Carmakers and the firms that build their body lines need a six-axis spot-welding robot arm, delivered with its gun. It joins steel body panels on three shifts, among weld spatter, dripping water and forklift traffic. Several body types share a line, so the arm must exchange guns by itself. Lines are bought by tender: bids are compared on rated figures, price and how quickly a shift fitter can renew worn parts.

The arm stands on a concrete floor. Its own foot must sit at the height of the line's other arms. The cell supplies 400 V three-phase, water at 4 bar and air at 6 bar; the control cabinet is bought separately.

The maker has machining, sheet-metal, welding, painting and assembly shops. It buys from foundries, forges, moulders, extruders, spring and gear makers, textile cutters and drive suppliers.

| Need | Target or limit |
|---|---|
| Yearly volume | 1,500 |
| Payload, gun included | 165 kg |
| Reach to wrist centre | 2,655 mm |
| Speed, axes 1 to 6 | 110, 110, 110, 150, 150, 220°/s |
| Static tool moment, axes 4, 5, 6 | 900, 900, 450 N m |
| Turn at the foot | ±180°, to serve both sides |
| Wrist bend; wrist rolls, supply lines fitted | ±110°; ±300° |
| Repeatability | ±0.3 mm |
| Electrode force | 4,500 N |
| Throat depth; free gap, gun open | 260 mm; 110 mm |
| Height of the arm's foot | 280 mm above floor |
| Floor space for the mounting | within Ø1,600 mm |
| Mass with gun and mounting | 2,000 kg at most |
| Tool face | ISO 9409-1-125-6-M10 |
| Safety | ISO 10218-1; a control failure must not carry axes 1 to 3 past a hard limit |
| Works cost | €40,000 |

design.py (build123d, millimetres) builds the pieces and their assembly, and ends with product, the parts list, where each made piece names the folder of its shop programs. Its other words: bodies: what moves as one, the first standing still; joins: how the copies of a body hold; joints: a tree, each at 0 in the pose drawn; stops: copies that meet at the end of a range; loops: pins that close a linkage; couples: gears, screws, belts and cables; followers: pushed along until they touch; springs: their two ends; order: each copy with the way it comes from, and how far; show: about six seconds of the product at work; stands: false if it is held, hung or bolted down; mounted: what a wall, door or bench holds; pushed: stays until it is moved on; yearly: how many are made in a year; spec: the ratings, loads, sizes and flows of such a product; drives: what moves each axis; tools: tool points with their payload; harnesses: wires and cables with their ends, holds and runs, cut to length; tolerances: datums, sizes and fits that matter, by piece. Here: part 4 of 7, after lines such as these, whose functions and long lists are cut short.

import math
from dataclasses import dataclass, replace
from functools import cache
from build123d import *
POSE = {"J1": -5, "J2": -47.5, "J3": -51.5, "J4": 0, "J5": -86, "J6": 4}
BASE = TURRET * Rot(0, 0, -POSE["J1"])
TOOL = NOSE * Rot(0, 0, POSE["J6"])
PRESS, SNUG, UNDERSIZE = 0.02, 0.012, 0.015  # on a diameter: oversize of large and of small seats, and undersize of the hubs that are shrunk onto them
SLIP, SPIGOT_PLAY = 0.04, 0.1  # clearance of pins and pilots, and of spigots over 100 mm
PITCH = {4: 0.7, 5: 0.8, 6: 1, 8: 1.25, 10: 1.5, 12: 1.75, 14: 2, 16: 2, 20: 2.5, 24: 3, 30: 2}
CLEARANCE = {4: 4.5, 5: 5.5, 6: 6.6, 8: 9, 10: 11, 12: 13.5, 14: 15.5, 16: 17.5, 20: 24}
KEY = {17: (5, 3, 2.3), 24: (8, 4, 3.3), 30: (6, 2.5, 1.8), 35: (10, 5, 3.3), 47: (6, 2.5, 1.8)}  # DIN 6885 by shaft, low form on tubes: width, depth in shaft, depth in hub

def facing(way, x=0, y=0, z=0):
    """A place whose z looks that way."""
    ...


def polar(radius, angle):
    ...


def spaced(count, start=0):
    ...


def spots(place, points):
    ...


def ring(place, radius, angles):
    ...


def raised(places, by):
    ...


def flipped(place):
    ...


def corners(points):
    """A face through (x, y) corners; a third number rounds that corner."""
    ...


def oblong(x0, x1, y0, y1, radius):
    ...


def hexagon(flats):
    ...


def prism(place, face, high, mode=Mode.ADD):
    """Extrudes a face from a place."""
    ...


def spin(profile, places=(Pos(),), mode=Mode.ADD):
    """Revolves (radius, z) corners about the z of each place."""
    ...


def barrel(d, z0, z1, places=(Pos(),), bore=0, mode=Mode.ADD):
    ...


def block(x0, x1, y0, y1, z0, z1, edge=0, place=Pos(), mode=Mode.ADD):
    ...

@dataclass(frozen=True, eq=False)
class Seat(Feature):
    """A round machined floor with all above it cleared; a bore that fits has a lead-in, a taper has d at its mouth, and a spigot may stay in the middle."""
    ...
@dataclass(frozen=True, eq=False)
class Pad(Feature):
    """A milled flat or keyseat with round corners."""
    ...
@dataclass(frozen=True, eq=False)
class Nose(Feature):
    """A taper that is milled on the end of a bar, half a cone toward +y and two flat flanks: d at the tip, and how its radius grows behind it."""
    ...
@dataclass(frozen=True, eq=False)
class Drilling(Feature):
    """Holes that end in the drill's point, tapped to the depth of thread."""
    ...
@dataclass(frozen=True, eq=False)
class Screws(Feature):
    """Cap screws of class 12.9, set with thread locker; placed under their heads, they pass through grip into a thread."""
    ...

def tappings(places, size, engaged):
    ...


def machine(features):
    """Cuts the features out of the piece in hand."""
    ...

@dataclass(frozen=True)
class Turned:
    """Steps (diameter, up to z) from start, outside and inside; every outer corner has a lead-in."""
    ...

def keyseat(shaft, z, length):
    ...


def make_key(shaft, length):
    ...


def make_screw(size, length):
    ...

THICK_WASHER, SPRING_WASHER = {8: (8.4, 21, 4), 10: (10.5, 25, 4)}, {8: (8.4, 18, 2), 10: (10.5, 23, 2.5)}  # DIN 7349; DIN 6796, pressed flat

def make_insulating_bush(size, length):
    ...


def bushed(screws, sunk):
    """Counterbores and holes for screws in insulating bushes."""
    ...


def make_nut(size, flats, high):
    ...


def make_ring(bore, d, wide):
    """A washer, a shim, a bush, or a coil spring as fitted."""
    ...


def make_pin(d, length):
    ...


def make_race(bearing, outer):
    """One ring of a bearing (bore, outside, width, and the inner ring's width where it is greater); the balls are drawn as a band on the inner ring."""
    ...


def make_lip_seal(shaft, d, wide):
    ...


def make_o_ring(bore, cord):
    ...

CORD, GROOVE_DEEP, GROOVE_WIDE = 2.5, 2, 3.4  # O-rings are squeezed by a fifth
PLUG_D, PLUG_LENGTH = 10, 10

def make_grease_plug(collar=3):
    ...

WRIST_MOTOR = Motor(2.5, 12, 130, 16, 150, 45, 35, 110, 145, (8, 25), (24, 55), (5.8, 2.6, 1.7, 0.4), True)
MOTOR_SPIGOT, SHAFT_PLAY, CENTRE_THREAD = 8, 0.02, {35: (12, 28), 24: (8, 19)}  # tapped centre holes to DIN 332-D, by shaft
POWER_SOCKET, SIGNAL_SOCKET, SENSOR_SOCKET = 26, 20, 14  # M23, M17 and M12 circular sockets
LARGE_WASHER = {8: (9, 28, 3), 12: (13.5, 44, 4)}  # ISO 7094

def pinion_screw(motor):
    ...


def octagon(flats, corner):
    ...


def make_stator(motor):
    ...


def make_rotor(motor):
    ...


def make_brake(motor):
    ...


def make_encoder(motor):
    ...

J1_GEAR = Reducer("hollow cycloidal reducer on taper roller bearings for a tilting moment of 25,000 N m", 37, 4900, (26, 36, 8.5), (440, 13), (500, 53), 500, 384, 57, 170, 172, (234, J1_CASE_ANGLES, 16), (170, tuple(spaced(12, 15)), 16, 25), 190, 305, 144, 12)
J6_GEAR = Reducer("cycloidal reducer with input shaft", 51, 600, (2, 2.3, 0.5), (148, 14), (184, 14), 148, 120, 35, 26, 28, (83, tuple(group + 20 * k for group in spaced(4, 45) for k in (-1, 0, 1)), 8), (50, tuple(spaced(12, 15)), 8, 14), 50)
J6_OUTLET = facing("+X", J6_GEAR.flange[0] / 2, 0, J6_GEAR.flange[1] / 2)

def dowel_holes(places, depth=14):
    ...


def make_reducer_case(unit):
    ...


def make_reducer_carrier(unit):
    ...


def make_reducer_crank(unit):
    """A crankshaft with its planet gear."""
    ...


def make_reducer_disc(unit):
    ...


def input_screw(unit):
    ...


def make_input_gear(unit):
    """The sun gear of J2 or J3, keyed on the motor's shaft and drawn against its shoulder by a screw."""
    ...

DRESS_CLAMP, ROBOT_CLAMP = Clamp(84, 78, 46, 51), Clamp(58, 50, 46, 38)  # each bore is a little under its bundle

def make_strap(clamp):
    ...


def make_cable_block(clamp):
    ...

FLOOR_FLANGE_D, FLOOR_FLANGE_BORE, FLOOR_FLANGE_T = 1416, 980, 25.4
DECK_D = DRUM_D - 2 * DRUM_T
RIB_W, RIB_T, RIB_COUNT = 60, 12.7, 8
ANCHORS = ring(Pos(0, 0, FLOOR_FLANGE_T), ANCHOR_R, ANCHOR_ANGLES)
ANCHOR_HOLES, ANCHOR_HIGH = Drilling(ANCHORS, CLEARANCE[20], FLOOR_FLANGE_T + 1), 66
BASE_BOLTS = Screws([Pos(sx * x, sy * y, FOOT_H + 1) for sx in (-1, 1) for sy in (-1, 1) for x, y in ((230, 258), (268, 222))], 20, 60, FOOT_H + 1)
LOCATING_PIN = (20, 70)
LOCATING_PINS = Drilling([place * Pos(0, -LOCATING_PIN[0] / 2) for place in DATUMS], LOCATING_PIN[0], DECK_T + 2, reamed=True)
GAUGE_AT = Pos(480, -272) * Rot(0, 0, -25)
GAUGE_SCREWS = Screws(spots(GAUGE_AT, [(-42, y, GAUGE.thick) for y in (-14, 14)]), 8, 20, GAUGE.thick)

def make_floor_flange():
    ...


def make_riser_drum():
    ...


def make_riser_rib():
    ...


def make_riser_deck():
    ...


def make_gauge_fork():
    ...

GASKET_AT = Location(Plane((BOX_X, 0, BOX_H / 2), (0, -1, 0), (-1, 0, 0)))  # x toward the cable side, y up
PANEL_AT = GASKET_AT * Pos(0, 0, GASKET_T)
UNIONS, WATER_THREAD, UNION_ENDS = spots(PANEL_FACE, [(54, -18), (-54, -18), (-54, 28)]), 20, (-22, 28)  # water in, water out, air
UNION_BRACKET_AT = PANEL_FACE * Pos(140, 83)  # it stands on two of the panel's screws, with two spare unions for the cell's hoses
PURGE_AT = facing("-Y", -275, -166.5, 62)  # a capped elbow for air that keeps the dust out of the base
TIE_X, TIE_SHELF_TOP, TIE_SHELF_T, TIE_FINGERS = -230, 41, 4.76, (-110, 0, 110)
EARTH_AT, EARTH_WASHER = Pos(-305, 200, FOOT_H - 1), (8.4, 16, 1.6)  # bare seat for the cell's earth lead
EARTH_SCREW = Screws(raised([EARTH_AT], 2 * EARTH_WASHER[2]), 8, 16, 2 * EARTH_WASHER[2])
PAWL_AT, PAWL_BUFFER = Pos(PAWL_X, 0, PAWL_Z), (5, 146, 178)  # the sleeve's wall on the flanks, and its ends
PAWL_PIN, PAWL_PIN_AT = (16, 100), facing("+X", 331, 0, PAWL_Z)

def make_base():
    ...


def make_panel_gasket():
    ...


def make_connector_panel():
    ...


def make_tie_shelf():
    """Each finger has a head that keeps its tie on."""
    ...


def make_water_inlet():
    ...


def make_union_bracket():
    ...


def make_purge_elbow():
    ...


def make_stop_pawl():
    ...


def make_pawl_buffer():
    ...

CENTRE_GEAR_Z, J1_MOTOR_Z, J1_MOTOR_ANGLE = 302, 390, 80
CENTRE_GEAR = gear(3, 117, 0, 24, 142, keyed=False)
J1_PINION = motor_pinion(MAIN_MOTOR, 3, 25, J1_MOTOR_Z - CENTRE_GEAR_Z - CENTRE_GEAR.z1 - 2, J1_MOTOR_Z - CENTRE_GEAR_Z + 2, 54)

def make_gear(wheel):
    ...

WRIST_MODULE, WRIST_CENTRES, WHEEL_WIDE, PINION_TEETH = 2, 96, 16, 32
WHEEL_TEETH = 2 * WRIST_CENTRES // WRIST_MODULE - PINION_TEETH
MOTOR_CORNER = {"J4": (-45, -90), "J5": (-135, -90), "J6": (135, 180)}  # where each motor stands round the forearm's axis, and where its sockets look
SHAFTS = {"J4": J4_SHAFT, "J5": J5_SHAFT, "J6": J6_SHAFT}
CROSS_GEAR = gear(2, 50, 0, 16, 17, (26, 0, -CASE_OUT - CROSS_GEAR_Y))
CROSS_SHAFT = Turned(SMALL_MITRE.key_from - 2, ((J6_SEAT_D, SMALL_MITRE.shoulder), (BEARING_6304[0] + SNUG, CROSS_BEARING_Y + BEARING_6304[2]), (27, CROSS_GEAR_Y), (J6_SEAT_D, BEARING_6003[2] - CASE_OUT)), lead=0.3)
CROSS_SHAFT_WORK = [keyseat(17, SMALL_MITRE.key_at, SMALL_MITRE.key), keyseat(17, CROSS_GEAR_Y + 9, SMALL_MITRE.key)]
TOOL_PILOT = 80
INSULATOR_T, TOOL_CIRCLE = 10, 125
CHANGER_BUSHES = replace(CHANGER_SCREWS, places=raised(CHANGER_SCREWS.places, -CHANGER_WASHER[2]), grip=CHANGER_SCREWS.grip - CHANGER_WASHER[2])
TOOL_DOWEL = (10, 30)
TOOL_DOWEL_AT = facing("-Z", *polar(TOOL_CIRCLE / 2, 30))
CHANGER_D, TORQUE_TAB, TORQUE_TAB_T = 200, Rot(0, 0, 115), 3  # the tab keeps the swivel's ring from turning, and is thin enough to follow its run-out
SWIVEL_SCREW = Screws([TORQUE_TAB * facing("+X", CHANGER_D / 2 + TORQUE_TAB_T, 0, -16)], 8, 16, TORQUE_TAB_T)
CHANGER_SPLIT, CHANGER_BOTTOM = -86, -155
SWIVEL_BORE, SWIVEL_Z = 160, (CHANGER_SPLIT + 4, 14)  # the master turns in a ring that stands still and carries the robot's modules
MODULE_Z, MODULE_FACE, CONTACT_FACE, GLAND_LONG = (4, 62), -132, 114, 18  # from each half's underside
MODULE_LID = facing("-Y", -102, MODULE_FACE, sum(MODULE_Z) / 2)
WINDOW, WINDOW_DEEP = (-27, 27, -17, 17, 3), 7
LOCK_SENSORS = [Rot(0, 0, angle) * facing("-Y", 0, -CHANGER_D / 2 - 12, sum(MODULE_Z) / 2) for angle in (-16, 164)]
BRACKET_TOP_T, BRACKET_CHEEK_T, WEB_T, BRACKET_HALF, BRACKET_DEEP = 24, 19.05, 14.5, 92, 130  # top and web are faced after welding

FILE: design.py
BRACKET_SCREWS = Screws(ring(Pos(0, 0, CHANGER_BOTTOM + 20), TOOL_CIRCLE / 2, spaced(6)), 10, 40, 20)  # down through the changer's tool plate
BRACKET_DOWELS = ring(Pos(0, 0, CHANGER_BOTTOM), TOOL_CIRCLE / 2, spaced(2, 30))


def changer_half(z0, z1, bottom, top):
    """A round body with its grooves, the ledges for its modules and the pads of its lock sensors."""
    low, high = (z0 + z for z in MODULE_Z)
    Turned(bottom, ((CHANGER_D, z0 + 12), (CHANGER_D - 6, z0 + 17), (CHANGER_D, z1 - 17), (CHANGER_D - 6, z1 - 12), (CHANGER_D, top)), lead=1.2).revolve()
    for x0, x1, y0, y1 in ((-160, -52, -140, -60), (-160, -85, -60, 60), (70, 130, -120, -44), (82, 130, -44, 40)):
        block(x0, x1, y0, y1, low, high, mode=Mode.SUBTRACT)
    for place in LOCK_SENSORS:
        block(-17, 17, -26, 26, -18, 0, 2, Pos(0, 0, z0) * place)
    block(-26, 26, -11, 11, -8, 2, 1, Rot(0, 0, 18) * facing("-Y", 0, -CHANGER_D / 2, z0 + 33))


@cache
def make_signal_module():
    """Its lid has a window over the status lamps and address switches."""
    with BuildPart() as module:
        block(-152, -52, MODULE_FACE + 7, -60, *MODULE_Z, 2)
        block(-150, -54, MODULE_FACE + 3, -62, MODULE_Z[0] + 2, MODULE_Z[1] - 2)
        block(-152, -52, MODULE_FACE, MODULE_FACE + 5, *MODULE_Z, 2)
        prism(MODULE_LID * Pos(0, 0, -WINDOW_DEEP), oblong(*WINDOW), WINDOW_DEEP, Mode.SUBTRACT)
        barrel(8, 0, 4, spots(MODULE_LID, [(18, y, -WINDOW_DEEP) for y in (-9, 3)]), bore=3)
        for x in range(-20, 12, 7):
            block(x - 2, x + 2, 6, 13, -WINDOW_DEEP, -3, place=MODULE_LID)
    return module.part


@cache
def make_air_module():
    """The ports of the tool's air, with two silencers."""
    with BuildPart() as module:
        block(-140, -85, -45, 60, *MODULE_Z, 3)
        for x in (-126, -102):
            prism(facing("+Y", x, 60, 33), hexagon(15), 5)
            spin([(0, 5), (6.5, 5), (5, 20, 2), (0, 20)], [facing("+Y", x, 60, 33)])
    return module.part


@cache
def make_supply_module():
    """The self-sealing water couplings and the welding contacts, side by side."""
    with BuildPart() as module:
        block(70, 124, -112, -44, *MODULE_Z, 3)
        block(82, CONTACT_FACE, -40, 40, *MODULE_Z, 3)
        block(84, CONTACT_FACE - 4, -50, -34, MODULE_Z[0] + 5, MODULE_Z[1] - 5)
        prism(facing("-Y", 97, -112, 33), hexagon(19), 5)
    return module.part


@cache
def make_module_gland():
    with BuildPart() as gland:
        prism(Pos(), hexagon(26), 7)
        Turned(6, ((22, 10), (25, GLAND_LONG)), lead=0.6).revolve()
    return gland.part


@cache
def make_module_screw():
    with BuildPart() as head:
        spin([(0, 0), (4.75, 0), (4.75, 3, 2), (0, 3)])
        prism(Pos(0, 0, 1), hexagon(3), 2, Mode.SUBTRACT)
    return head.part


@cache
def make_module_lamp():
    with BuildPart() as lamp:
        spin([(0, 0), (3.5, 0), (3.5, 5, 3), (0, 5)])
    return lamp.part


@cache
def make_lock_sensor():
    with BuildPart() as sensor:
        block(-9, 9, -20, 20, 0, 6, 1.5)
        barrel(7, 5, 8, [Pos(0, y) for y in (-12, 12)], bore=3)
    return sensor.part


def make_swivel_ring():
    with BuildPart() as swivel:
        changer_half(CHANGER_SPLIT, -INSULATOR_T, *SWIVEL_Z)
        block(90, CHANGER_D / 2, -20, 20, -30, -4, place=TORQUE_TAB)
        barrel(SWIVEL_BORE + SPIGOT_PLAY, *SWIVEL_Z, mode=Mode.SUBTRACT)
        barrel(SWIVEL_BORE + 8, -INSULATOR_T - 4, SWIVEL_Z[1], mode=Mode.SUBTRACT)
        machine([SWIVEL_SCREW.threads()])
    return swivel.part


def make_changer_master():
    with BuildPart() as master:
        Turned(CHANGER_SPLIT, ((CHANGER_D, SWIVEL_Z[0] - 0.5), (SWIVEL_BORE, -INSULATOR_T - 3.5), (SWIVEL_BORE + 6, -INSULATOR_T))).revolve()
        Turned(-INSULATOR_T - 1, ((TOOL_PILOT - SPIGOT_PLAY, 4 - INSULATOR_T),)).revolve()
        Turned(CHANGER_SPLIT - 30, ((88, CHANGER_SPLIT + 3),), lead=3).revolve()
        barrel(TOOL_DOWEL[0], INSULATOR_T, 24, [TOOL_DOWEL_AT], mode=Mode.SUBTRACT)
        machine(bushed(CHANGER_BUSHES, 64))
    return master.part


def make_changer_tool_plate():
    with BuildPart() as plate:
        changer_half(CHANGER_BOTTOM, CHANGER_SPLIT, CHANGER_BOTTOM, CHANGER_SPLIT)
        barrel(88.1, CHANGER_SPLIT - 32, CHANGER_SPLIT, mode=Mode.SUBTRACT)
        machine([BRACKET_SCREWS.sunk(50), BRACKET_SCREWS.clear(), dowel_holes([flipped(place) for place in BRACKET_DOWELS])])
    return plate.part


# ---------------------------------------------------------------- servo C-gun; the origin is the fixed electrode's tip, the moving one closes along +z, the throat lies toward +y


@dataclass(frozen=True)
class Shank(Turned):
    """Its first and last steps are tapers, given by their large ends."""

    def contour(self, inner=False):
        nose, foot = self.outside[0][1], self.outside[-2][1]
        return [(r - TAPER / 2 * max(nose - z, z - foot, 0) * (not inner), z) for r, z in super().contour(inner)]


def shank(seat):
    """An electrode's shank whose holder's face lies that far behind the cap's tip."""
    over, end = TAPER * TAPER_SPARE + PRESS, seat + SHANK_FOOT[1]
    return Shank(CAP_LONG - 8, ((CAP_SOCKET[0] + over, CAP_LONG + TAPER_SPARE), (CAP_D, CAP_LONG + 14), (SHANK_D, seat - TAPER_SPARE), (SHANK_FOOT[0] + over, end)), ((SHANK_BORE, end),))


def shank_seat(place):
    d, deep = SHANK_FOOT[0], SHANK_FOOT[1] + 2
    return [Drilling([place], 17, deep + 6), Seat(raised([place], -deep), d, deep, taper=TAPER)]


GUN_AT = Pos(0, -270, -922) * Rot(125, 0, 0)
GUN = TOOL * GUN_AT
GUN_OPENING, THROAT, GUN_BACK, GUN_HALF, SIDE_PLATE_T = 160, 322, -545, 54, 12.7
GUN_STROKE = GUN_OPENING + 15  # the arm gives 3.5 mm under the full force, and the caps wear
GUN_ARM_D, GUN_ARM_R, GUN_ARM_ANGLE, GUN_ARM_START, GUN_ARM_BEND, GUN_ARM_END = 57.15, 130, 102, -340, 0, 188
GUN_ARM_BORE, SHANK_BORE, WATER_TUBE_D, WATER_TUBE_END = 15.876, 7.938, 6, 15  # water runs up an inner tube to each cap, and back round it
CAP_D, CAP_LONG, CAP_SOCKET, TAPER = 16, 22, (12, 10.5), 0.1  # electrode cap to ISO 5821: its socket is 12 at the mouth and tapers 1:10, as the shanks' feet do to ISO 1089
TERMINAL_Z, CLOTH_T, TAPE_T, TAPE_ENDS = -245, 1, 2, (120, 340)
COVER_AT = Pos(0, 0, -134) * Rot(-9, 0, 0)  # the back of the cover's front panel

BRACKET_CHEEK = [(-BRACKET_DEEP, CHANGER_BOTTOM - 2), (-BRACKET_DEEP, -335), (-108, -372), (70, -461, 20), (BRACKET_DEEP, -400, 20), (BRACKET_DEEP, CHANGER_BOTTOM - 2)]
BRACKET_CHEEKS = [Location(Plane.YZ.offset(x)) for x in (BRACKET_HALF, -BRACKET_HALF - BRACKET_CHEEK_T)]
WEB_SCREWS = Screws([facing("-Z", x, y, GUN_BACK - WEB_T) for y in (232, 305, 360) for x in (-28, 28)], 12, 35, WEB_T)
WEB_DOWELS = [facing("-Z", 0, y, GUN_BACK) for y in (294, 368)]
SIDE_PLATE = [(-56, GUN_BACK, 10), (384, GUN_BACK, 10), (384, -240, 20), *((*tuple((COVER_AT * Pos(0, y, -TAPE_T)).position)[1:], 10) for y in TAPE_ENDS[::-1]), (-56, -400, 30)]
SIDE_PLATES = [Location(Plane.YZ.offset(x)) for x in (GUN_HALF, -GUN_HALF - SIDE_PLATE_T)]


def side_screws(points):
    return Screws([facing(way, side * (GUN_HALF + SIDE_PLATE_T), y, z) for way, side in (("+X", 1), ("-X", -1)) for y, z in points], 10, 25, SIDE_PLATE_T)


CYLINDER_SCREWS = side_screws([(y, z) for y in (-32, 32) for z in (-525, -470)])
TRANSFORMER_SCREWS = side_screws([(y, z) for y in (145, 240) for z in (-490, -290)])
HOLDER_SCREWS = side_screws([(THROAT - 39, -285), (THROAT - 39, -312), (THROAT - 13, -309)])
REAR_BLOCK_SCREWS = side_screws([(y, GUN_BACK + 19) for y in (THROAT + 10,)])
SIDE_SCREWS = replace(CYLINDER_SCREWS, places=[place for screws in (CYLINDER_SCREWS, TRANSFORMER_SCREWS, HOLDER_SCREWS, REAR_BLOCK_SCREWS) for place in screws.places])
HOLDER_SIZE, CLAMP_GAP, ARM_ROOT_D, ARM_ROOT_END = (50.8, 101.6), 2, 56.5, TERMINAL_Z + 12  # holder and cap squeeze the arm's ground, bare root
HOLDER_FOOT = TERMINAL_Z - HOLDER_SIZE[1]
HOLDER_DOWELS = side_screws([(THROAT - 11, -281), (THROAT - 42, -336)]).places  # they carry the arm's moment into the side plates
GUN_ARM_SCREWS = Screws([facing("+Y", x, THROAT + 41, z) for x in (-40, 40) for z in (-328, -262)], 10, 60, 41 + CLAMP_GAP / 2)
ARM_DOWEL_AT = facing("-Y", 0, THROAT - ARM_ROOT_D / 2, -295)  # it keeps the electrodes in line
LINK_T, BOND_WASHER = 9.53, (6.4, 12, 1.6)
BOND_SCREWS = Screws([Pos(0, 268, TERMINAL_Z + LINK_T + BOND_WASHER[2]), Pos(0, 140, TERMINAL_Z - 10 + BOND_WASHER[2])], 6, 10, BOND_WASHER[2])  # a lead between them earths the arm to the transformer's case
# Spring washers keep the gun's copper and laminate joints tight through heat cycles, and thick washers or plates spread their force: M8 at 20 N m, M10 at 40 N m
LINK_GRIP = LINK_T + THICK_WASHER[10][2] + SPRING_WASHER[10][2]
LINK_SCREWS = Screws([Pos(x, y, TERMINAL_Z + LINK_GRIP) for y in (240, THROAT - 39) for x in (-36, 36)], 10, 35, LINK_GRIP)
GUN_ARM_TURN = Vector(0, THROAT - GUN_ARM_R, GUN_ARM_BEND) + Vector(0, *polar(GUN_ARM_R, GUN_ARM_ANGLE))
GUN_ARM_WAY = Vector(0, *polar(1, GUN_ARM_ANGLE + 90))
GUN_ARM_ROOT, GUN_ARM_TIP = facing("-Z", 0, THROAT, GUN_ARM_START), Location(Plane(GUN_ARM_TURN + GUN_ARM_WAY * GUN_ARM_END, (1, 0, 0), GUN_ARM_WAY))
CORE_PLUG, WATER_HEAD_THREAD, WATER_HEAD_LONG, WATER_HEAD_SEAL = (16, 6), (20, 14), 46, 22  # an O-ring in the head's collar seals on the arm's ground end
SHANK_SEAT = round((GUN_ARM_TURN - GUN_ARM_WAY * (GUN_ARM_TURN.Y / GUN_ARM_WAY.Y)).Z) - 24
SHANK_D, SHANK_FOOT, TAPER_SPARE = 22.225, (19, 16), 3  # each taper stands this far out of its seat, so that it wedges tight and a fork can lift it
RAM_Z, RAM_SIZE, RAM_Y, RAM_PAD_T = -424, (63.5, 50.8), (-40, 54), 3  # the moving holder, gun open; a pad and two bushes insulate it from the cylinder
RAM_TOP, ROD_FACE, ROD_FLANGE_D = RAM_Z + RAM_SIZE[1], RAM_Z - RAM_PAD_T, 64
FIXED_SHANK, MOVING_SHANK = shank(SHANK_SEAT), shank(-GUN_OPENING - RAM_TOP)
DEFLECTOR_LONG = round(35 - GUN_OPENING - RAM_TOP - WATER_TUBE_END)
RAM_SCREWS = Screws([Pos(0, y, RAM_TOP - 8) for y in (-24, 24)], 8, 60, RAM_TOP - 8 - ROD_FACE)
RAM_WASHERS = THICK_WASHER[8][2] + SPRING_WASHER[8][2]
RAM_BUSHES = replace(RAM_SCREWS, places=raised(RAM_SCREWS.places, -RAM_WASHERS), grip=RAM_SCREWS.grip - RAM_WASHERS)
SHUNT_T, SHUNT_W, SHUNT_TOP, SHUNT_ENDS = 10, 50, 112, (RAM_Z + 26, -320)
SHUNT_END, SHUNT_PLATE_T, SHUNT_HOLES = 36, 6.35, (-13, 13)  # the leaves are press-welded solid at each end, where a plate clamps them
SHUNT_PLATES = [facing("+Y", 0, RAM_Y[1] + SHUNT_T, SHUNT_ENDS[0]), facing("-Y", 0, SHUNT_TOP - SHUNT_T, SHUNT_ENDS[1])]
SHUNT_GRIP = SHUNT_T + SHUNT_PLATE_T + SPRING_WASHER[8][2]
SHUNT_SCREWS = Screws([place * Pos(x, 0, SHUNT_GRIP - SHUNT_T) for place in SHUNT_PLATES for x in SHUNT_HOLES], 8, 30, SHUNT_GRIP)

PORT_THREAD, FITTING_MOUTH = (10, 10), facing("+X", 20, 0, 11)  # a port's z looks out of its face, and its x the way the hose leaves; feed first, then return
RAM_PORTS = [Location(Plane((side * RAM_SIZE[0] / 2, 0, RAM_TOP - deep), (0, 1, -1), (side, 0, 0))) for side, deep in ((1, 40), (-1, 20.5))]
TRANSFORMER_PORTS = [Location(Plane((x, 120, -275), (0, 0, -1), (0, -1, 0))) for x in (41, -41)] + [Location(Plane((x, 266, -490), (0, 0, 1), (0, 1, 0))) for x in (0, 27)]
THERMOSTAT_SOCKET = facing("-Z", 0, 130, GUN_BACK - 10)
HEAD_PORT = Location(Plane((16, 0, 20), (0, 0, 1), (1, 0, 0)))
GUN_BATTERY_AT = Location(Plane((-GUN_HALF - SIDE_PLATE_T, 88, -500), (0, 0, -1), (-1, 0, 0)))  # it keeps the gun's encoder count while the gun is in its stand
GUN_BATTERY_SCREWS = Screws(spots(GUN_BATTERY_AT, [(0, y, 4) for y in (-29, 29)]), 4, 12, 4)

SWITCH_X = BRACKET_HALF + BRACKET_CHEEK_T
DOCK_AT = Pos(SWITCH_X, -90, -205)  # its pin guides the gun into its stand
DOCK_SIZE = (92, 50.8, 28.575)
DOCK_SCREWS = Screws([DOCK_AT * facing("+X", 84, y) for y in (-15, 15)], 8, 100, 84)
DOCK_PIN_AT = facing("-Z", 30, 0, -DOCK_SIZE[2] / 2)
DOCK_PIN = Turned(-20, ((12 + 2 * PRESS, 0), (15.875, 172)), lead=0.8)
SWITCH_SCREWS = Screws([facing("+X", SWITCH_X + 54, -116, z) for z in (-262, -282)], 5, 65, 54)


BRACKET_TOP_WORK = [BRACKET_SCREWS.tapped(BRACKET_TOP_T), dowel_holes(BRACKET_DOWELS)]
BRACKET_WEB_WORK = [Drilling([flipped(place) for place in raised(WEB_SCREWS.places, -WEB_T)], CLEARANCE[WEB_SCREWS.size], WEB_T + 1), dowel_holes([flipped(place) for place in WEB_DOWELS], WEB_T + 2)]


def make_bracket_top():
    with BuildPart() as top:
        block(-BRACKET_HALF, BRACKET_HALF, -BRACKET_DEEP, BRACKET_DEEP, CHANGER_BOTTOM - BRACKET_TOP_T, CHANGER_BOTTOM)
        machine(BRACKET_TOP_WORK)
    return top.part


BRACKET_CHEEK_WORK = [DOCK_SCREWS.tapped(BRACKET_CHEEK_T).on(BRACKET_CHEEKS[0]), SWITCH_SCREWS.tapped(BRACKET_CHEEK_T).on(BRACKET_CHEEKS[0])]


@cache
def make_bracket_cheek():
    with BuildPart() as cheek:
        prism(Pos(), corners(BRACKET_CHEEK), BRACKET_CHEEK_T)
        machine(BRACKET_CHEEK_WORK)
    return cheek.part


def make_bracket_web():
    with BuildPart() as web:
        block(-BRACKET_HALF, BRACKET_HALF, 205, 510, GUN_BACK - WEB_T, GUN_BACK)
        machine(BRACKET_WEB_WORK)
    return web.part


SIDE_PLATE_WORK = [
    replace(SIDE_SCREWS, places=[place for place in SIDE_SCREWS.places if place.position.X > 0]).clear().on(SIDE_PLATES[0]),
    dowel_holes(HOLDER_DOWELS[:2], SIDE_PLATE_T + 2).on(SIDE_PLATES[0]),
    GUN_BATTERY_SCREWS.tapped(SIDE_PLATE_T).on(SIDE_PLATES[1]),
]


@cache
def make_gun_side_plate():
    with BuildPart() as plate:
        prism(Pos(), corners(SIDE_PLATE), SIDE_PLATE_T)
        prism(Pos(), oblong(165, 225, -460, -320, 20), SIDE_PLATE_T, Mode.SUBTRACT)
        machine(SIDE_PLATE_WORK)
    return plate.part


REAR_BLOCK = (THROAT - 42, THROAT + 59.6, GUN_BACK, GUN_BACK + 38.1)
REAR_BLOCK_WORK = [replace(WEB_SCREWS, places=WEB_SCREWS.places[2:]).tapped(), REAR_BLOCK_SCREWS.tapped(), dowel_holes(WEB_DOWELS)]


def make_gun_rear_block():
    with BuildPart() as rear:
        block(-GUN_HALF, GUN_HALF, *REAR_BLOCK)
        machine(REAR_BLOCK_WORK)
    return rear.part


ARM_CLAMP_BORE = Seat([Pos(0, THROAT, HOLDER_FOOT - 1)], ARM_ROOT_D, HOLDER_SIZE[1] + 1, fit=True)
ARM_HOLDER_WORK = [
    ARM_CLAMP_BORE,
    dowel_holes(raised(HOLDER_DOWELS, -SIDE_PLATE_T)),
    dowel_holes(raised([ARM_DOWEL_AT], HOLDER_SIZE[0] + (CLAMP_GAP - ARM_ROOT_D) / 2), 26),
    replace(LINK_SCREWS, places=LINK_SCREWS.places[2:]).tapped(),
    GUN_ARM_SCREWS.tapped(),
    HOLDER_SCREWS.tapped(),
]
ARM_CAP_WORK = [ARM_CLAMP_BORE, GUN_ARM_SCREWS.sunk(12), GUN_ARM_SCREWS.clear()]


def make_gun_arm_holder():
    with BuildPart() as holder:
        block(-GUN_HALF, GUN_HALF, THROAT - CLAMP_GAP / 2 - HOLDER_SIZE[0], THROAT - CLAMP_GAP / 2, HOLDER_FOOT, TERMINAL_Z)
        machine(ARM_HOLDER_WORK)
    return holder.part


def make_gun_arm_cap():
    with BuildPart() as cap:
        block(1 - GUN_HALF, GUN_HALF - 1, THROAT + CLAMP_GAP / 2, THROAT + CLAMP_GAP / 2 + HOLDER_SIZE[0], HOLDER_FOOT, TERMINAL_Z)
        machine(ARM_CAP_WORK)
    return cap.part


GUN_ARM_WORK = [dowel_holes(raised([ARM_DOWEL_AT], 0.5)), Pad([facing("-Z", z=SHANK_SEAT)], 70, 70, 16), *shank_seat(facing("-Z", z=SHANK_SEAT))]
NOSE_D, NOSE_LONG, NOSE_DROP, NOSE_TILT = 38, 100, 7, 4  # the end tapers on its back and flanks, and keeps its metal under the shank
GUN_ARM_NOSE = Nose([GUN_ARM_TIP * Pos(0, -NOSE_DROP) * Rot(NOSE_TILT, 0, 0)], NOSE_D, (GUN_ARM_D - NOSE_D) / (2 * NOSE_LONG), NOSE_LONG + 15)
GUN_ARM_END_WORK = [tappings([GUN_ARM_ROOT], *WATER_HEAD_THREAD), Drilling([GUN_ARM_TIP], CORE_PLUG[0], CORE_PLUG[1] + 1, reamed=True)]


def gun_arm_bar():
    with BuildPart() as arm:
        with BuildLine(Plane.YZ):
            Line((THROAT, GUN_ARM_START), (THROAT, GUN_ARM_BEND))
            bend = CenterArc((THROAT - GUN_ARM_R, GUN_ARM_BEND), GUN_ARM_R, 0, GUN_ARM_ANGLE)
            PolarLine(bend @ 1, GUN_ARM_END, GUN_ARM_ANGLE + 90)
        with BuildSketch(Plane.XY.offset(GUN_ARM_START)):
            with Locations((0, THROAT)):
                Circle(GUN_ARM_D / 2)
                Circle(GUN_ARM_BORE / 2, mode=Mode.SUBTRACT)
        sweep()
    return arm.part


def make_gun_arm():
    with BuildPart() as arm:
        add(gun_arm_bar())
        barrel(GUN_ARM_D + 1, GUN_ARM_START, ARM_ROOT_END, [Pos(0, THROAT)], ARM_ROOT_D, Mode.SUBTRACT)
        machine([GUN_ARM_NOSE])
        machine(GUN_ARM_WORK + GUN_ARM_END_WORK)
    return arm.part


def make_arm_water_tube():
    """Threaded through the arm and round into the fixed shank."""
    start, wide, tight = GUN_ARM_START - 34, GUN_ARM_R + 3.6, 20
    outward = Vector(0, *polar(1, GUN_ARM_ANGLE))
    bend_end = Vector(0, THROAT - wide, GUN_ARM_BEND) + outward * wide
    hook_start = bend_end + GUN_ARM_WAY * ((tight + tight * outward.Y - bend_end.Y) / GUN_ARM_WAY.Y)
    hook_end = (0, 0, hook_start.Z - tight * outward.Z)
    with BuildPart() as tube:
        with BuildLine():
            Line((0, THROAT, start), (0, THROAT, GUN_ARM_BEND))
            TangentArc((0, THROAT, GUN_ARM_BEND), bend_end, tangent=(0, 0, 1))
            Line(bend_end, hook_start)
            TangentArc(hook_start, hook_end, tangent=GUN_ARM_WAY)
            Line(hook_end, (0, 0, WATER_TUBE_END))
        with BuildSketch(Plane.XY.offset(start)):
            with Locations((0, THROAT)):
                Circle(WATER_TUBE_D / 2)
                Circle(WATER_TUBE_D / 2 - 1, mode=Mode.SUBTRACT)
        sweep()
    return tube.part


def make_water_head():
    """Feeds the inner tube from its end, and takes the return from round it at its side, through a sealed ring that swivels once the collar is tight."""
    with BuildPart() as head:
        with BuildSketch():
            RegularPolygon(16, 6, major_radius=False, rotation=30)
            Circle(6.5, mode=Mode.SUBTRACT)
        extrude(amount=9)
        Turned(-WATER_HEAD_THREAD[1], ((WATER_HEAD_THREAD[0], 10), (30, 34), (14, WATER_HEAD_LONG)), ((12, 26), (WATER_TUBE_D, 34), (5, WATER_HEAD_LONG))).revolve()
        barrel(16, -6, 0, [HEAD_PORT])
        barrel(PORT_THREAD[0], -14, 0, [HEAD_PORT], mode=Mode.SUBTRACT)
        barrel(WATER_HEAD_SEAL + 2 * GROOVE_WIDE, 0, GROOVE_DEEP, bore=WATER_HEAD_SEAL, mode=Mode.SUBTRACT)
    return head.part


@cache
def make_hose_elbow():
    reach, _, rise = FITTING_MOUTH.position
    with BuildPart() as elbow:
        Turned(-PORT_THREAD[1], ((PORT_THREAD[0], 0), (14, rise + 7.5))).revolve()
        barrel(13, -reach, 0, [FITTING_MOUTH])
        barrel(6, -PORT_THREAD[1], rise + 3, mode=Mode.SUBTRACT)
        barrel(5, -reach, 0, [FITTING_MOUTH], mode=Mode.SUBTRACT)
    return elbow.part


def make_core_plug():
    d, long = CORE_PLUG
    with BuildPart() as plug:
        Turned(-long, ((d + 4 * PRESS, 0),), lead=0.3).revolve()
        barrel(d - 2, 1 - long, 0, mode=Mode.SUBTRACT)
    return plug.part


LINK_WORK = [replace(BOND_SCREWS, places=BOND_SCREWS.places[:1]).tapped(LINK_T)]


def make_current_link():
    with BuildPart() as link:
        prism(Pos(0, 0, TERMINAL_Z), corners([(-52, 222, 6), (52, 222, 6), (52, 298, 6), (26, 298), (16, 288), (-16, 288), (-26, 298), (-52, 298, 6)]), LINK_T)
        machine([LINK_SCREWS.clear(), *LINK_WORK])
    return link.part


RAM_WORK = [
    *shank_seat(Pos(0, 0, RAM_TOP)),
    Drilling([Pos(0, 0, RAM_TOP)], WATER_TUBE_D, 44, reamed=True),
    tappings(RAM_PORTS, *PORT_THREAD),
    Drilling(RAM_PORTS, 5, RAM_SIZE[0] / 2 - 1),
    *bushed(RAM_BUSHES, 15),
    replace(SHUNT_SCREWS, places=SHUNT_SCREWS.places[:2]).tapped(),
]


def make_moving_holder():
    with BuildPart() as holder:
        block(-RAM_SIZE[0] / 2, RAM_SIZE[0] / 2, *RAM_Y, RAM_Z, RAM_TOP)
        machine(RAM_WORK)
    return holder.part


def make_insulating_pad():
    with BuildPart() as pad:
        barrel(ROD_FLANGE_D + 4, ROD_FACE, RAM_Z)
        machine([RAM_SCREWS.clear()])
    return pad.part


@cache
def make_turned(profile):
    """An electrode shank, the docking pin or the thrust tube."""
    with BuildPart() as plain:
        profile.revolve()
    return plain.part


def make_cross_shaft():
    with BuildPart() as shaft:
        CROSS_SHAFT.revolve()
        machine(CROSS_SHAFT_WORK)
    return shaft.part


@cache
def make_electrode_cap():
    with BuildPart() as cap:
        spin([(0, 0), (CAP_D / 2, 0, 5), (CAP_D / 2, CAP_LONG), (CAP_SOCKET[0] / 2, CAP_LONG), ((CAP_SOCKET[0] - TAPER * CAP_SOCKET[1]) / 2, CAP_LONG - CAP_SOCKET[1]), (0, CAP_LONG - CAP_SOCKET[1])])
    return cap.part


TRANSFORMER_THREADS = [TRANSFORMER_SCREWS, replace(WEB_SCREWS, places=WEB_SCREWS.places[:2]), replace(LINK_SCREWS, places=LINK_SCREWS.places[:2]), replace(SHUNT_SCREWS, places=SHUNT_SCREWS.places[2:]), replace(BOND_SCREWS, places=BOND_SCREWS.places[1:])]


def make_transformer():
    with BuildPart() as transformer:
        prism(Pos(0, 0, GUN_BACK), oblong(-GUN_HALF, GUN_HALF, 120, 266, 6), TERMINAL_Z - 10 - GUN_BACK)
        block(-50, 50, 224, 258, TERMINAL_Z - 10, TERMINAL_Z)
        block(-28, 28, SHUNT_TOP, 120, SHUNT_ENDS[1] - 20, SHUNT_ENDS[1] + 20)
        barrel(SENSOR_SOCKET, -10, 0, [THERMOSTAT_SOCKET])
        barrel(PORT_THREAD[0], -PORT_THREAD[1] - 3, 0, TRANSFORMER_PORTS, mode=Mode.SUBTRACT)
        machine([screws.threads() for screws in TRANSFORMER_THREADS])
    return transformer.part


CYLINDER_FRONT, CYLINDER_BACK, CYLINDER_ROD = ROD_FACE - 23, -760, 36
CYLINDER_SOCKETS = [facing("-X", -62, 0, z) for z in (-690, -730)]

def make_gun_cylinder():
    with BuildPart() as cylinder:
        prism(Pos(0, 0, -660), oblong(-GUN_HALF, GUN_HALF, -50, 50, 8), 660 + CYLINDER_FRONT)
        prism(Pos(0, 0, CYLINDER_BACK), octagon(92, 18), -660 - CYLINDER_BACK)
        barrel(CYLINDER_ROD + 0.06, CYLINDER_FRONT - 30, CYLINDER_FRONT, mode=Mode.SUBTRACT)
        prism(Pos(0, 0, CYLINDER_FRONT - 50.1 - GUN_STROKE), octagon(48.1, 8), GUN_STROKE + 20.2, Mode.SUBTRACT)
        for socket, d in zip(CYLINDER_SOCKETS, (POWER_SOCKET, SIGNAL_SOCKET)):
            barrel(d, -20, 0, [socket])
        machine([CYLINDER_SCREWS.threads()])
    return cylinder.part


def make_gun_cylinder_rod():
    with BuildPart() as rod:
        prism(Pos(0, 0, CYLINDER_FRONT - 50 - GUN_STROKE), octagon(48, 8), 20)
        Turned(CYLINDER_FRONT - 31 - GUN_STROKE, ((CYLINDER_ROD, ROD_FACE - 18), (ROD_FLANGE_D, ROD_FACE))).revolve()
        machine([RAM_SCREWS.threads()])
    return rod.part


def make_gun_battery():
    with BuildPart() as case:
        prism(Pos(), oblong(-12, 12, -36, 36, 4), 4)
        block(-32, 32, -22, 22, 0, 22, 3)
        machine([GUN_BATTERY_SCREWS.clear().on(GUN_BATTERY_AT)])
    return case.part


def make_shunt():
    """A loop that rolls forward as the gun closes."""
    low, high, apex = RAM_Y[1], SHUNT_TOP, RAM_Z - 36
    r, (moving, fixed) = (high - low) / 2 - 1, (z - SHUNT_END / 2 for z in SHUNT_ENDS)
    with BuildPart() as shunt:
        prism(Location(Plane.YZ.offset(-SHUNT_W / 2)), corners([(low, moving), (low, apex, r), (high, apex, r), (high, fixed), (high - SHUNT_T, fixed), (high - SHUNT_T, apex + SHUNT_T, r - SHUNT_T), (low + SHUNT_T, apex + SHUNT_T, r - SHUNT_T), (low + SHUNT_T, moving)]), SHUNT_W)
    return shunt.part


@cache
def make_shunt_plate(thick=SHUNT_PLATE_T):
    with BuildPart() as plate:
        with BuildSketch():
            RectangleRounded(SHUNT_W, SHUNT_END, 3)
            with Locations([(x, 0) for x in SHUNT_HOLES]):
                Circle(CLEARANCE[SHUNT_SCREWS.size] / 2, mode=Mode.SUBTRACT)
        extrude(amount=thick)
    return plate.part


# The cover is a bag of three sewn panels: a flat front and two loose sides, which a tape gathers round the gun's frame and a lace draws in
COVER_PANEL = (-79, 79, -34, 394, 14)
COVER_OPENINGS = [(-38, 38, 292, 366, 30), (-27, 27, -18, 18, 16)]  # for the arm and the moving electrode
COVER_LONG, COVER_SECTIONS = 302, 19
COVER_BOTTOM, COVER_TOP = (-33, -68, -62, -62, -20), (393, 418, 432, 470, 442)  # Bezier ordinates from the front seam to the hem
COVER_HALF = {1: (78, 86, 84, 84, 80), -1: (78, 112, 190, 76, 80, 80)}  # right and left
COVER_BULGE = {1: (0, 14, 30, 6, 0), -1: (0, 4, 0, 110, 10, 0)}
FOLD_DEPTH, FOLD_PITCH, FOLD_SLANT, COVER_SQUARENESS = (0, 8, 11, 6, 0), 120, 0.9, 7
LACE_TURNS = [(25 + 58 * n, (-210, -55)[n % 2]) for n in range(7)]
COVER_LACE = [*((y, z + 18) for y, z in LACE_TURNS), *((y, z - 18) for y, z in LACE_TURNS[::-1])]
DRAW_TAPE = [(-90, -300), (490, -300), (490, -284), (-90, -284)]
COVER_KNOT = Pos(-98, 372, -212)
FRONT_SEAMS = (38, 134)


def cover_stations(share, side, inset=0):
    """Forty-one points round one side, from the bottom seam to the top seam, at a share of the way to the hem."""
    eased = lambda sizes: sum(math.comb(len(sizes) - 1, k) * share**k * (1 - share) ** (len(sizes) - 1 - k) * size for k, size in enumerate(sizes))
    z, fold, half, bulge = -COVER_LONG * share, eased(FOLD_DEPTH), eased(COVER_HALF[side]), eased(COVER_BULGE[side])
    pucker = fold / 2 * math.sin(6 * math.pi * share)
    bottom, top, points = eased(COVER_BOTTOM) + pucker, eased(COVER_TOP) + pucker, []
    for along, across in (polar(1, angle) for angle in spaced(80)[:41]):
        y = (top + bottom - (top - bottom) * along) / 2
        waves = 2 * math.pi * (y + FOLD_SLANT * z) / FOLD_PITCH
        wide = half - inset + bulge * across**6 + fold * across * math.sin(waves + math.sin(0.4 * waves))
        points.append(Vector(side * wide * math.tanh(COVER_SQUARENESS * across), y + inset * along, z))
    return points


@cache
def cover_form(side, inset=0):
    with BuildPart(mode=Mode.PRIVATE) as form:
        rows = [cover_stations(n / (COVER_SECTIONS - 1), side, inset) for n in range(COVER_SECTIONS)]
        loft([Face(Edge.make_spline(points, parameters=list(range(len(points)))).close()) for points in rows])
    return form.part


def make_cover_side(side):
    with BuildPart() as cloth:
        add(cover_form(side))
        add(cover_form(side, CLOTH_T), mode=Mode.SUBTRACT)
    return cloth.part


def make_cover_front():
    with BuildPart() as panel:
        prism(Pos(), oblong(*COVER_PANEL), CLOTH_T)
        for opening in COVER_OPENINGS:
            prism(Pos(), oblong(*opening), CLOTH_T, Mode.SUBTRACT)
    return panel.part


def make_front_seam_tape():
    """It binds the front panel's edge, and crosses it twice."""
    with BuildPart() as tape:
        with BuildSketch(Plane.XY.offset(CLOTH_T)):
            add(oblong(*COVER_PANEL))
            offset(amount=-10, mode=Mode.SUBTRACT)
            with Locations([(0, y) for y in FRONT_SEAMS]):
                Rectangle(148, 8)
        extrude(amount=CLOTH_T)
    return tape.part


def make_cover_band(side, *outline):
    """Tape that lies on one side of the cover, within (y, z) corners."""
    with BuildPart() as tape:
        prism(Location(Plane.YZ.offset(-200)), corners(outline), 400)
        add(cover_form(side, -TAPE_T), mode=Mode.INTERSECT)
        add(cover_form(side), mode=Mode.SUBTRACT)
    return tape.part


def make_top_seam_tape():
    with BuildPart() as tape:
        block(-9, -1, THROAT, 500, DRAW_TAPE[2][1], -1)
        add(cover_form(-1, -TAPE_T), mode=Mode.INTERSECT)
        add(cover_form(-1), mode=Mode.SUBTRACT)
    return tape.part


def make_cover_tie():
    """The knotted ends of the lace."""
    with BuildPart() as tie:
        prism(COVER_KNOT, corners([(4, 10), (-56, -14, 40), (-88, -80, 80), (-92, -118), (-148, -152), (-142, -174), (-94, -148), (-114, -270), (-98, -274), (-78, -136, 80), (-74, -84, 80), (-46, -28, 40), (4, -12)]), TAPE_T)
        block(-16, 4, -14, 12, -6, 8, 5, COVER_KNOT)
        add(cover_form(-1, -TAPE_T), mode=Mode.SUBTRACT)
    return tie.part


@cache
def make_cover_tape():
    with BuildPart() as tape:
        block(0, SIDE_PLATE_T, TAPE_ENDS[0] + 10, TAPE_ENDS[1] - 10, -TAPE_T, 0)
    return tape.part


DOCK_BAR_WORK = [DOCK_SCREWS.sunk(9).on(DOCK_AT), DOCK_SCREWS.clear().on(DOCK_AT), Drilling([DOCK_PIN_AT], 12, DOCK_SIZE[2] + 2, reamed=True)]


def make_dock_bar():
    with BuildPart() as bar:
        Box(*DOCK_SIZE, align=(Align.MIN, Align.CENTER, Align.CENTER))
        machine(DOCK_BAR_WORK)
    return bar.part


def make_stand_switch():
    with BuildPart() as switch:
        block(SWITCH_X, SWITCH_X + 54, -132, -100, -306, -246, 3)
        block(SWITCH_X + 12, SWITCH_X + 48, -130, -102, -314, -304)
        block(SWITCH_X + 8, SWITCH_X + 58, -132, -100, -342, -312, 3)
        block(SWITCH_X + 20, SWITCH_X + 48, -133, -120, -332, -324, mode=Mode.SUBTRACT)
        barrel(22, -247, -226, [Pos(SWITCH_X + 32, -116)])
        machine([SWITCH_SCREWS.clear()])
    return switch.part


# ---------------------------------------------------------------- parts list

YELLOW, SLATE, GREY, WHITE, RED, BLACK = "#e8e23a paint", "#3e4654 paint", "#8e98a4 paint", "#f0f2f0 paint", "#c8321a paint", "#15151a paint"
IRON, GREY_IRON, CAST_ALUMINIUM, ALUMINIUM = "ductile iron", "cast iron", "aluminium A356", "aluminium 6061-T6"
MILD, CARBON, ALLOY, GEAR_STEEL = "mild steel S235", "steel C45", "alloy steel 42CrMo4", "case-hardening steel 16MnCr5"
STEEL, BLACKENED = "steel", "blackened steel"


@dataclass
class Item:
    maker: tuple  # a function and what it is called with
    places: list
    bodies: list
    entry: dict


PARTS = {}


def enter(name, maker, places, body, entry):
    places = places if isinstance(places, list) else [places]
    item = PARTS.setdefault(name, Item(maker if isinstance(maker, tuple) else (maker,), [], [], entry))
    item.places += places
    item.bodies += [body] * len(places)
    return [f"{name}-{n + 1}" for n in range(len(item.places) - len(places), len(item.places))]


def made(name, maker, places, body, material, finish, **more):
    return enter(name, maker, places, body, {"folder": name.lower().replace(" ", "_"), "material": material, "finish": finish, **more})


def bought(name, maker, places, body, what, finish=STEEL, kg=0, **more):
    return enter(name, maker, places, body, {"bought": what, "finish": finish, **({"grams": round(1000 * kg)} if kg else {}), **more})


def fasten(name, frame, screws, body):
    return bought(name, (make_screw, screws.size, screws.length), [frame * place for place in screws.places], body, f"ISO4762 M{screws.size}x{screws.length}", BLACKENED)


def thread(place, size, z0, z1, male=False):
    return {"male": male, "d": size, "pitch": PITCH[size], "from": list((place * Pos(0, 0, z0)).position), "to": list((place * Pos(0, 0, z1)).position)}


def threads_for(*sets, frame=Pos()):
    return [thread(place, screws.size, -screws.grip, -screws.length - 3) for screws in sets for place in screws.on(frame).places]


def ports(places):
    return [thread(place, PORT_THREAD[0], 0, -PORT_THREAD[1] - 3) for place in places]


def each(*names):
    return [f"{name}-{n + 1}" for name in names for n in range(len(PARTS[name].places))]


def shape(name):
    function, *sizes = PARTS[name].maker
    return function(*sizes)


def copies(name):
    piece = shape(name)
    return [place * piece for place in PARTS[name].places]


def bearing(number, sizes, place, inner_body, outer_body, sealed=False):
    what = f"{'maintenance-free spherical plain' if number.startswith('GE') else 'deep-groove ball'} bearing {number}{'-2RS' * sealed}, {sizes[0]} x {sizes[1]} x {sizes[-1]}"
    return [bought(f"Bearing {number} {side} ring", (make_race, sizes, side == "outer"), place, body, what)[0] for side, body in (("inner", inner_body), ("outer", outer_body))]


def o_ring(bore, place, body):
    return bought(f"O-ring {bore:.0f}", (make_o_ring, bore, CORD), place, body, f"ORING {bore:g}x{CORD}", "black rubber", material="rubber NBR")


def spigot_seal(spigot, place, body):
    return o_ring(round(spigot - 2 * GROOVE_DEEP, 1), place, body)


def face_seal(unit, place, body):
    return o_ring(unit.face_seal, place * Pos(0, 0, unit.face - GROOVE_DEEP / 2), body)


def dowels(name, sizes, frame, places, sunk, body):
    return bought(name, (make_pin, sizes[0] + SNUG, sizes[1]), [frame * place for place in raised(places, -sunk)], body, "hardened dowel pin ISO 8734, {} x {}".format(*sizes))


def insulate(name, frame, screws, length, body):
    return bought(name, (make_insulating_bush, screws.size, length), [frame * place for place in screws.places], body, f"insulating bush of glass-fabric laminate, M{screws.size} x {length}", "#3a2a1c plastic", material="phenolic laminate")


def large_washer(name, size, place, body):
    return bought(name, (make_ring, *LARGE_WASHER[size]), place, body, f"extra-large washer ISO 7094, M{size}", BLACKENED)


def sprung(name, screws, body, spread=True):
    """The gun's spring washers under these screws' heads, on thick washers where no plate spreads their force."""
    spring, thick = SPRING_WASHER[screws.size], THICK_WASHER[screws.size]
    under = lambda deep: [GUN * place for place in raised(screws.places, -deep)]
    if spread:
        bought(f"{name} washer", (make_ring, *thick), under(spring[2] + thick[2]), body, f"thick washer DIN 7349, M{screws.size}", BLACKENED)
    bought(f"{name} spring washer", (make_ring, *spring), under(spring[2]), body, f"conical spring washer DIN 6796, M{screws.size}", BLACKENED)


def pinion(axis, wheel, motor):
    """A pinion on its motor's shaft, with its washer and screw."""
    place, body, screw = MOTOR_PLACES[axis] * Rot(0, 0, ROTOR_PHASE[axis]), f"{axis} rotor", pinion_screw(motor)
    return [
        *made(f"{axis} pinion", (make_gear, wheel), place, body, GEAR_STEEL, STEEL),
        *large_washer(f"Pinion washer M{screw.size}", screw.size, place * Pos(0, 0, wheel.blank.inside[0][1]), body),
        *fasten(f"Pinion screw M{screw.size}", place, screw, body),
    ]


def plugs(frame, places, body, flush=False):
    name, maker, what = ("Flush plug", (make_grease_plug, 0), "socket plug M10, coated with sealant") if flush else ("Grease plug", make_grease_plug, "collar plug M10 with captive sealing ring")
    return bought(name, maker, [frame * place for place in places], body, what, BLACKENED, threads=[thread(Pos(), PLUG_D, 0, -PLUG_LENGTH, True)])


def unions(frame, places, wall, body):
    bought("Water union", make_water_inlet, [frame * place for place in places], body, "brass bulkhead hose union M20", "brass", 0.12, material="brass", threads=[thread(Pos(), WATER_THREAD, 0, UNION_ENDS[0], True)])
    bought("Union nut", (make_nut, WATER_THREAD, 30, 10), [frame * place for place in raised(places, -wall - 10)], body, "ISO4035 M20", "brass")


def input_gear(axis, unit, place, kg):
    return bought(f"{axis} reducer input", (make_input_gear, unit), place, f"{axis} rotor", unit.name, kg=kg) + fasten(f"{axis} input screw", place, input_screw(unit), f"{axis} rotor")


def key(shaft, z, length, place, body):
    width, in_shaft, in_hub = KEY[shaft]
    return bought(f"Key {width}x{length}", (make_key, shaft, length), place * keyseat(shaft, z, length).places[0], body, f"parallel key DIN 6885 {width} x {in_shaft + in_hub - 0.3:.0f} x {length}")[0]


def servo(axis, motor, place, body):
    size = "Wrist" if motor is WRIST_MOTOR else "Main"
    parts = zip(("stator", "rotor", "brake", "encoder"), (make_stator, make_rotor, make_brake, make_encoder), (BLACK, STEEL, BLACK, "#b81c1c plastic"), motor.kg)
    length, (tap, deep) = motor.shaft[1], CENTRE_THREAD[motor.shaft[0]]
    unit = [bought(f"{size} motor {part}", (maker, motor), place * Rot(0, 0, ROTOR_PHASE.get(axis, 0) * (part == "rotor")), f"{axis} rotor" if part == "rotor" else body, motor.name, finish, kg)[0] for part, maker, finish, kg in parts]
    PARTS[f"{size} motor rotor"].entry["threads"] = [thread(Pos(), tap, length, length - deep)]
    return unit + spigot_seal(motor.spigot, place * Pos(0, 0, MOTOR_SPIGOT / 2), body)


def reducer(axis, unit, place, case_body, output, carrier_body):
    """Case, carrier, three cranks, two discs, two main bearings, the output's lip seal and the spigot's O-ring."""
    levels, (radius, angles, size, depth), top = unit.levels, unit.carrier_bolts, unit.face - 4
    wide, lip = min(levels[2] - levels[1], top - levels[4] - 7), 6
    part = lambda name, maker, places, body, kg=0, finish=STEEL, **more: bought(f"{axis} reducer {name}", maker, places, body, unit.name, finish, kg, **more)
    case_threads = {"threads": [thread(spot, unit.case_bolts[2], 0, unit.flange[1]) for spot in unit.case_ring(Pos())]} if unit is J1_GEAR else {"threads": ports([J6_OUTLET])} if unit is J6_GEAR else {}
    return [
        *part("case", (make_reducer_case, unit), place, case_body, unit.kg[0], BLACK, **case_threads),
        *part("carrier", (make_reducer_carrier, unit), output, carrier_body, unit.kg[1], BLACKENED, threads=[thread(spot, size, unit.face, unit.face - depth) for spot in ring(Pos(), radius, angles)]),
        *part("crank", (make_reducer_crank, unit), ring(output, unit.orbit, spaced(3)), carrier_body),
        *part("cycloid disc", (make_reducer_disc, unit), [output * Pos(0, 0, z) for z in levels[2:4]], carrier_body, unit.kg[2]),
        *part("main bearing", (make_ring, unit.carrier + 0.06, unit.race, wide), [place * Pos(0, 0, z) for z in (levels[2] - wide, levels[4])], case_body),
        *part("lip seal", (make_lip_seal, unit.carrier + 0.06, unit.race, lip), place * Pos(0, 0, top - lip), case_body, finish="black rubber"),
        *spigot_seal(unit.spigot[0], place * Pos(0, 0, -unit.spigot[1] / 2), case_body),
    ]


CLAMPS = {}


def clamp(name, kind, frame, place, body):
    word = "Cable" if kind is ROBOT_CLAMP else "Dress"
    piece, what, finish, material = (f"{word} block", "rubber cable", "black rubber", "rubber NBR") if kind.squeeze else ("Guide block", "polyamide guide", "black plastic", "PA6")
    insert = bought(piece, (make_cable_block, kind), frame * place, body, f"split {what} block, bore {kind.bore}", finish, material=material)
    strap = made(f"{word} strap", (make_strap, kind), frame * place, body, MILD, YELLOW)
    CLAMPS[name] = (frame * place * Pos(0, 0, kind.high / 2), insert, strap, fasten("Strap screw", frame, kind.screws(place), body))


def mesh_phase(teeth, to_mate, mate_teeth, from_mate):
    """How far a spur gear is turned to mesh; the angles are those of the line of centres in each gear."""
    return (to_mate + from_mate * mate_teeth / teeth + 180 / teeth) % (360 / teeth)


def mitre_place(frame, axis, mate):
    return frame * Location(Plane((0, 0, 0), mate, axis))


ROTOR_PHASE = {axis: mesh_phase(PINION_TEETH, corner + 180 - sockets, WHEEL_TEETH, corner - SHAFTS[axis].turn) for axis, (corner, sockets) in MOTOR_CORNER.items()}
ROTOR_PHASE["J1"] = -mesh_phase(J1_PINION.teeth, J1_MOTOR_ANGLE, CENTRE_GEAR.teeth, J1_MOTOR_ANGLE)
CROSS_PHASE = mesh_phase(CROSS_GEAR.teeth, 180, CROSS_GEAR.teeth, 180 + POSE["J5"])

# Riser
made("Floor flange", make_floor_flange, Pos(), "base", MILD, WHITE)
made("Riser drum", make_riser_drum, Pos(0, 0, FLOOR_FLANGE_T), "base", MILD, WHITE)
made("Riser rib", make_riser_rib, [Rot(0, 0, angle) * facing("-Y", DECK_D / 2 - 0.05, 0, FLOOR_FLANGE_T) for angle in spaced(RIB_COUNT)], "base", MILD, WHITE)
made("Riser deck", make_riser_deck, BASE, "base", MILD, "#66741e paint")
bought("Anchor stud", (make_pin, 20, ANCHOR_HIGH), raised(ANCHORS, -FLOOR_FLANGE_T), "base", "resin anchor stud M20, the part above the floor", "zinc steel", threads=[thread(Pos(), 20, 0, ANCHOR_HIGH, True)])
bought("Anchor washer", (make_ring, 21, 37, 3), ANCHORS, "base", "ISO7089 M20", "zinc steel")
bought("Anchor nut", (make_nut, 20, 30, 18), raised(ANCHORS, 3), "base", "ISO4032 M20", "zinc steel")
dowels("Locating pin", LOCATING_PIN, BASE, LOCATING_PINS.places, 30, "base")
made("Gauge fork", make_gauge_fork, BASE * GAUGE_AT, "base", "stainless steel 304", "stainless steel")
fasten("Gauge screw", BASE, GAUGE_SCREWS, "base")

# Base and J1
made("Base", make_base, BASE, "base", GREY_IRON, SLATE)
bought("Base washer", (make_ring, 21, 37, 3), [BASE * place for place in raised(BASE_BOLTS.places, -3)], "base", "ISO7089 M20", BLACKENED)
fasten("Base bolt", BASE, BASE_BOLTS, "base")
bought("Earth washer", (make_ring, *EARTH_WASHER), [BASE * EARTH_AT * Pos(0, 0, n * EARTH_WASHER[2]) for n in range(2)], "base", "ISO7089 M8", "zinc steel")
fasten("Earth screw", BASE, EARTH_SCREW, "base")
made("Stop pawl", make_stop_pawl, BASE * PAWL_AT, "J1 pawl", "structural steel S355", SLATE)
bought("Pawl buffer", make_pawl_buffer, BASE * PAWL_AT, "J1 pawl", "polyurethane buffer sleeve, 90 Shore A, for 2 x 1 in bar", "black rubber", material="TPU")
bought("Pawl pin", (make_pin, PAWL_PIN[0] + 4 * PRESS, PAWL_PIN[1]), BASE * flipped(PAWL_PIN_AT), "base", "slotted spring pin ISO 8752, {} x {}".format(*PAWL_PIN), BLACKENED)
bought("Purge elbow", make_purge_elbow, BASE * PURGE_AT, "base", "swivel push-in elbow M10 with blanking cap", "#2c58b0 plastic", 0.04, threads=[thread(Pos(), PLUG_D, 0, -PLUG_LENGTH, True)])
made("Panel gasket", make_panel_gasket, BASE * GASKET_AT, "base", "rubber NBR", "black rubber")
made("Connector panel", make_connector_panel, BASE * PANEL_AT, "base", MILD, SLATE)
made("Tie shelf", make_tie_shelf, BASE * Pos(0, 0, TIE_SHELF_TOP - TIE_SHELF_T), "base", MILD, SLATE)
made("Union bracket", make_union_bracket, BASE * UNION_BRACKET_AT, "base", MILD, BLACK)
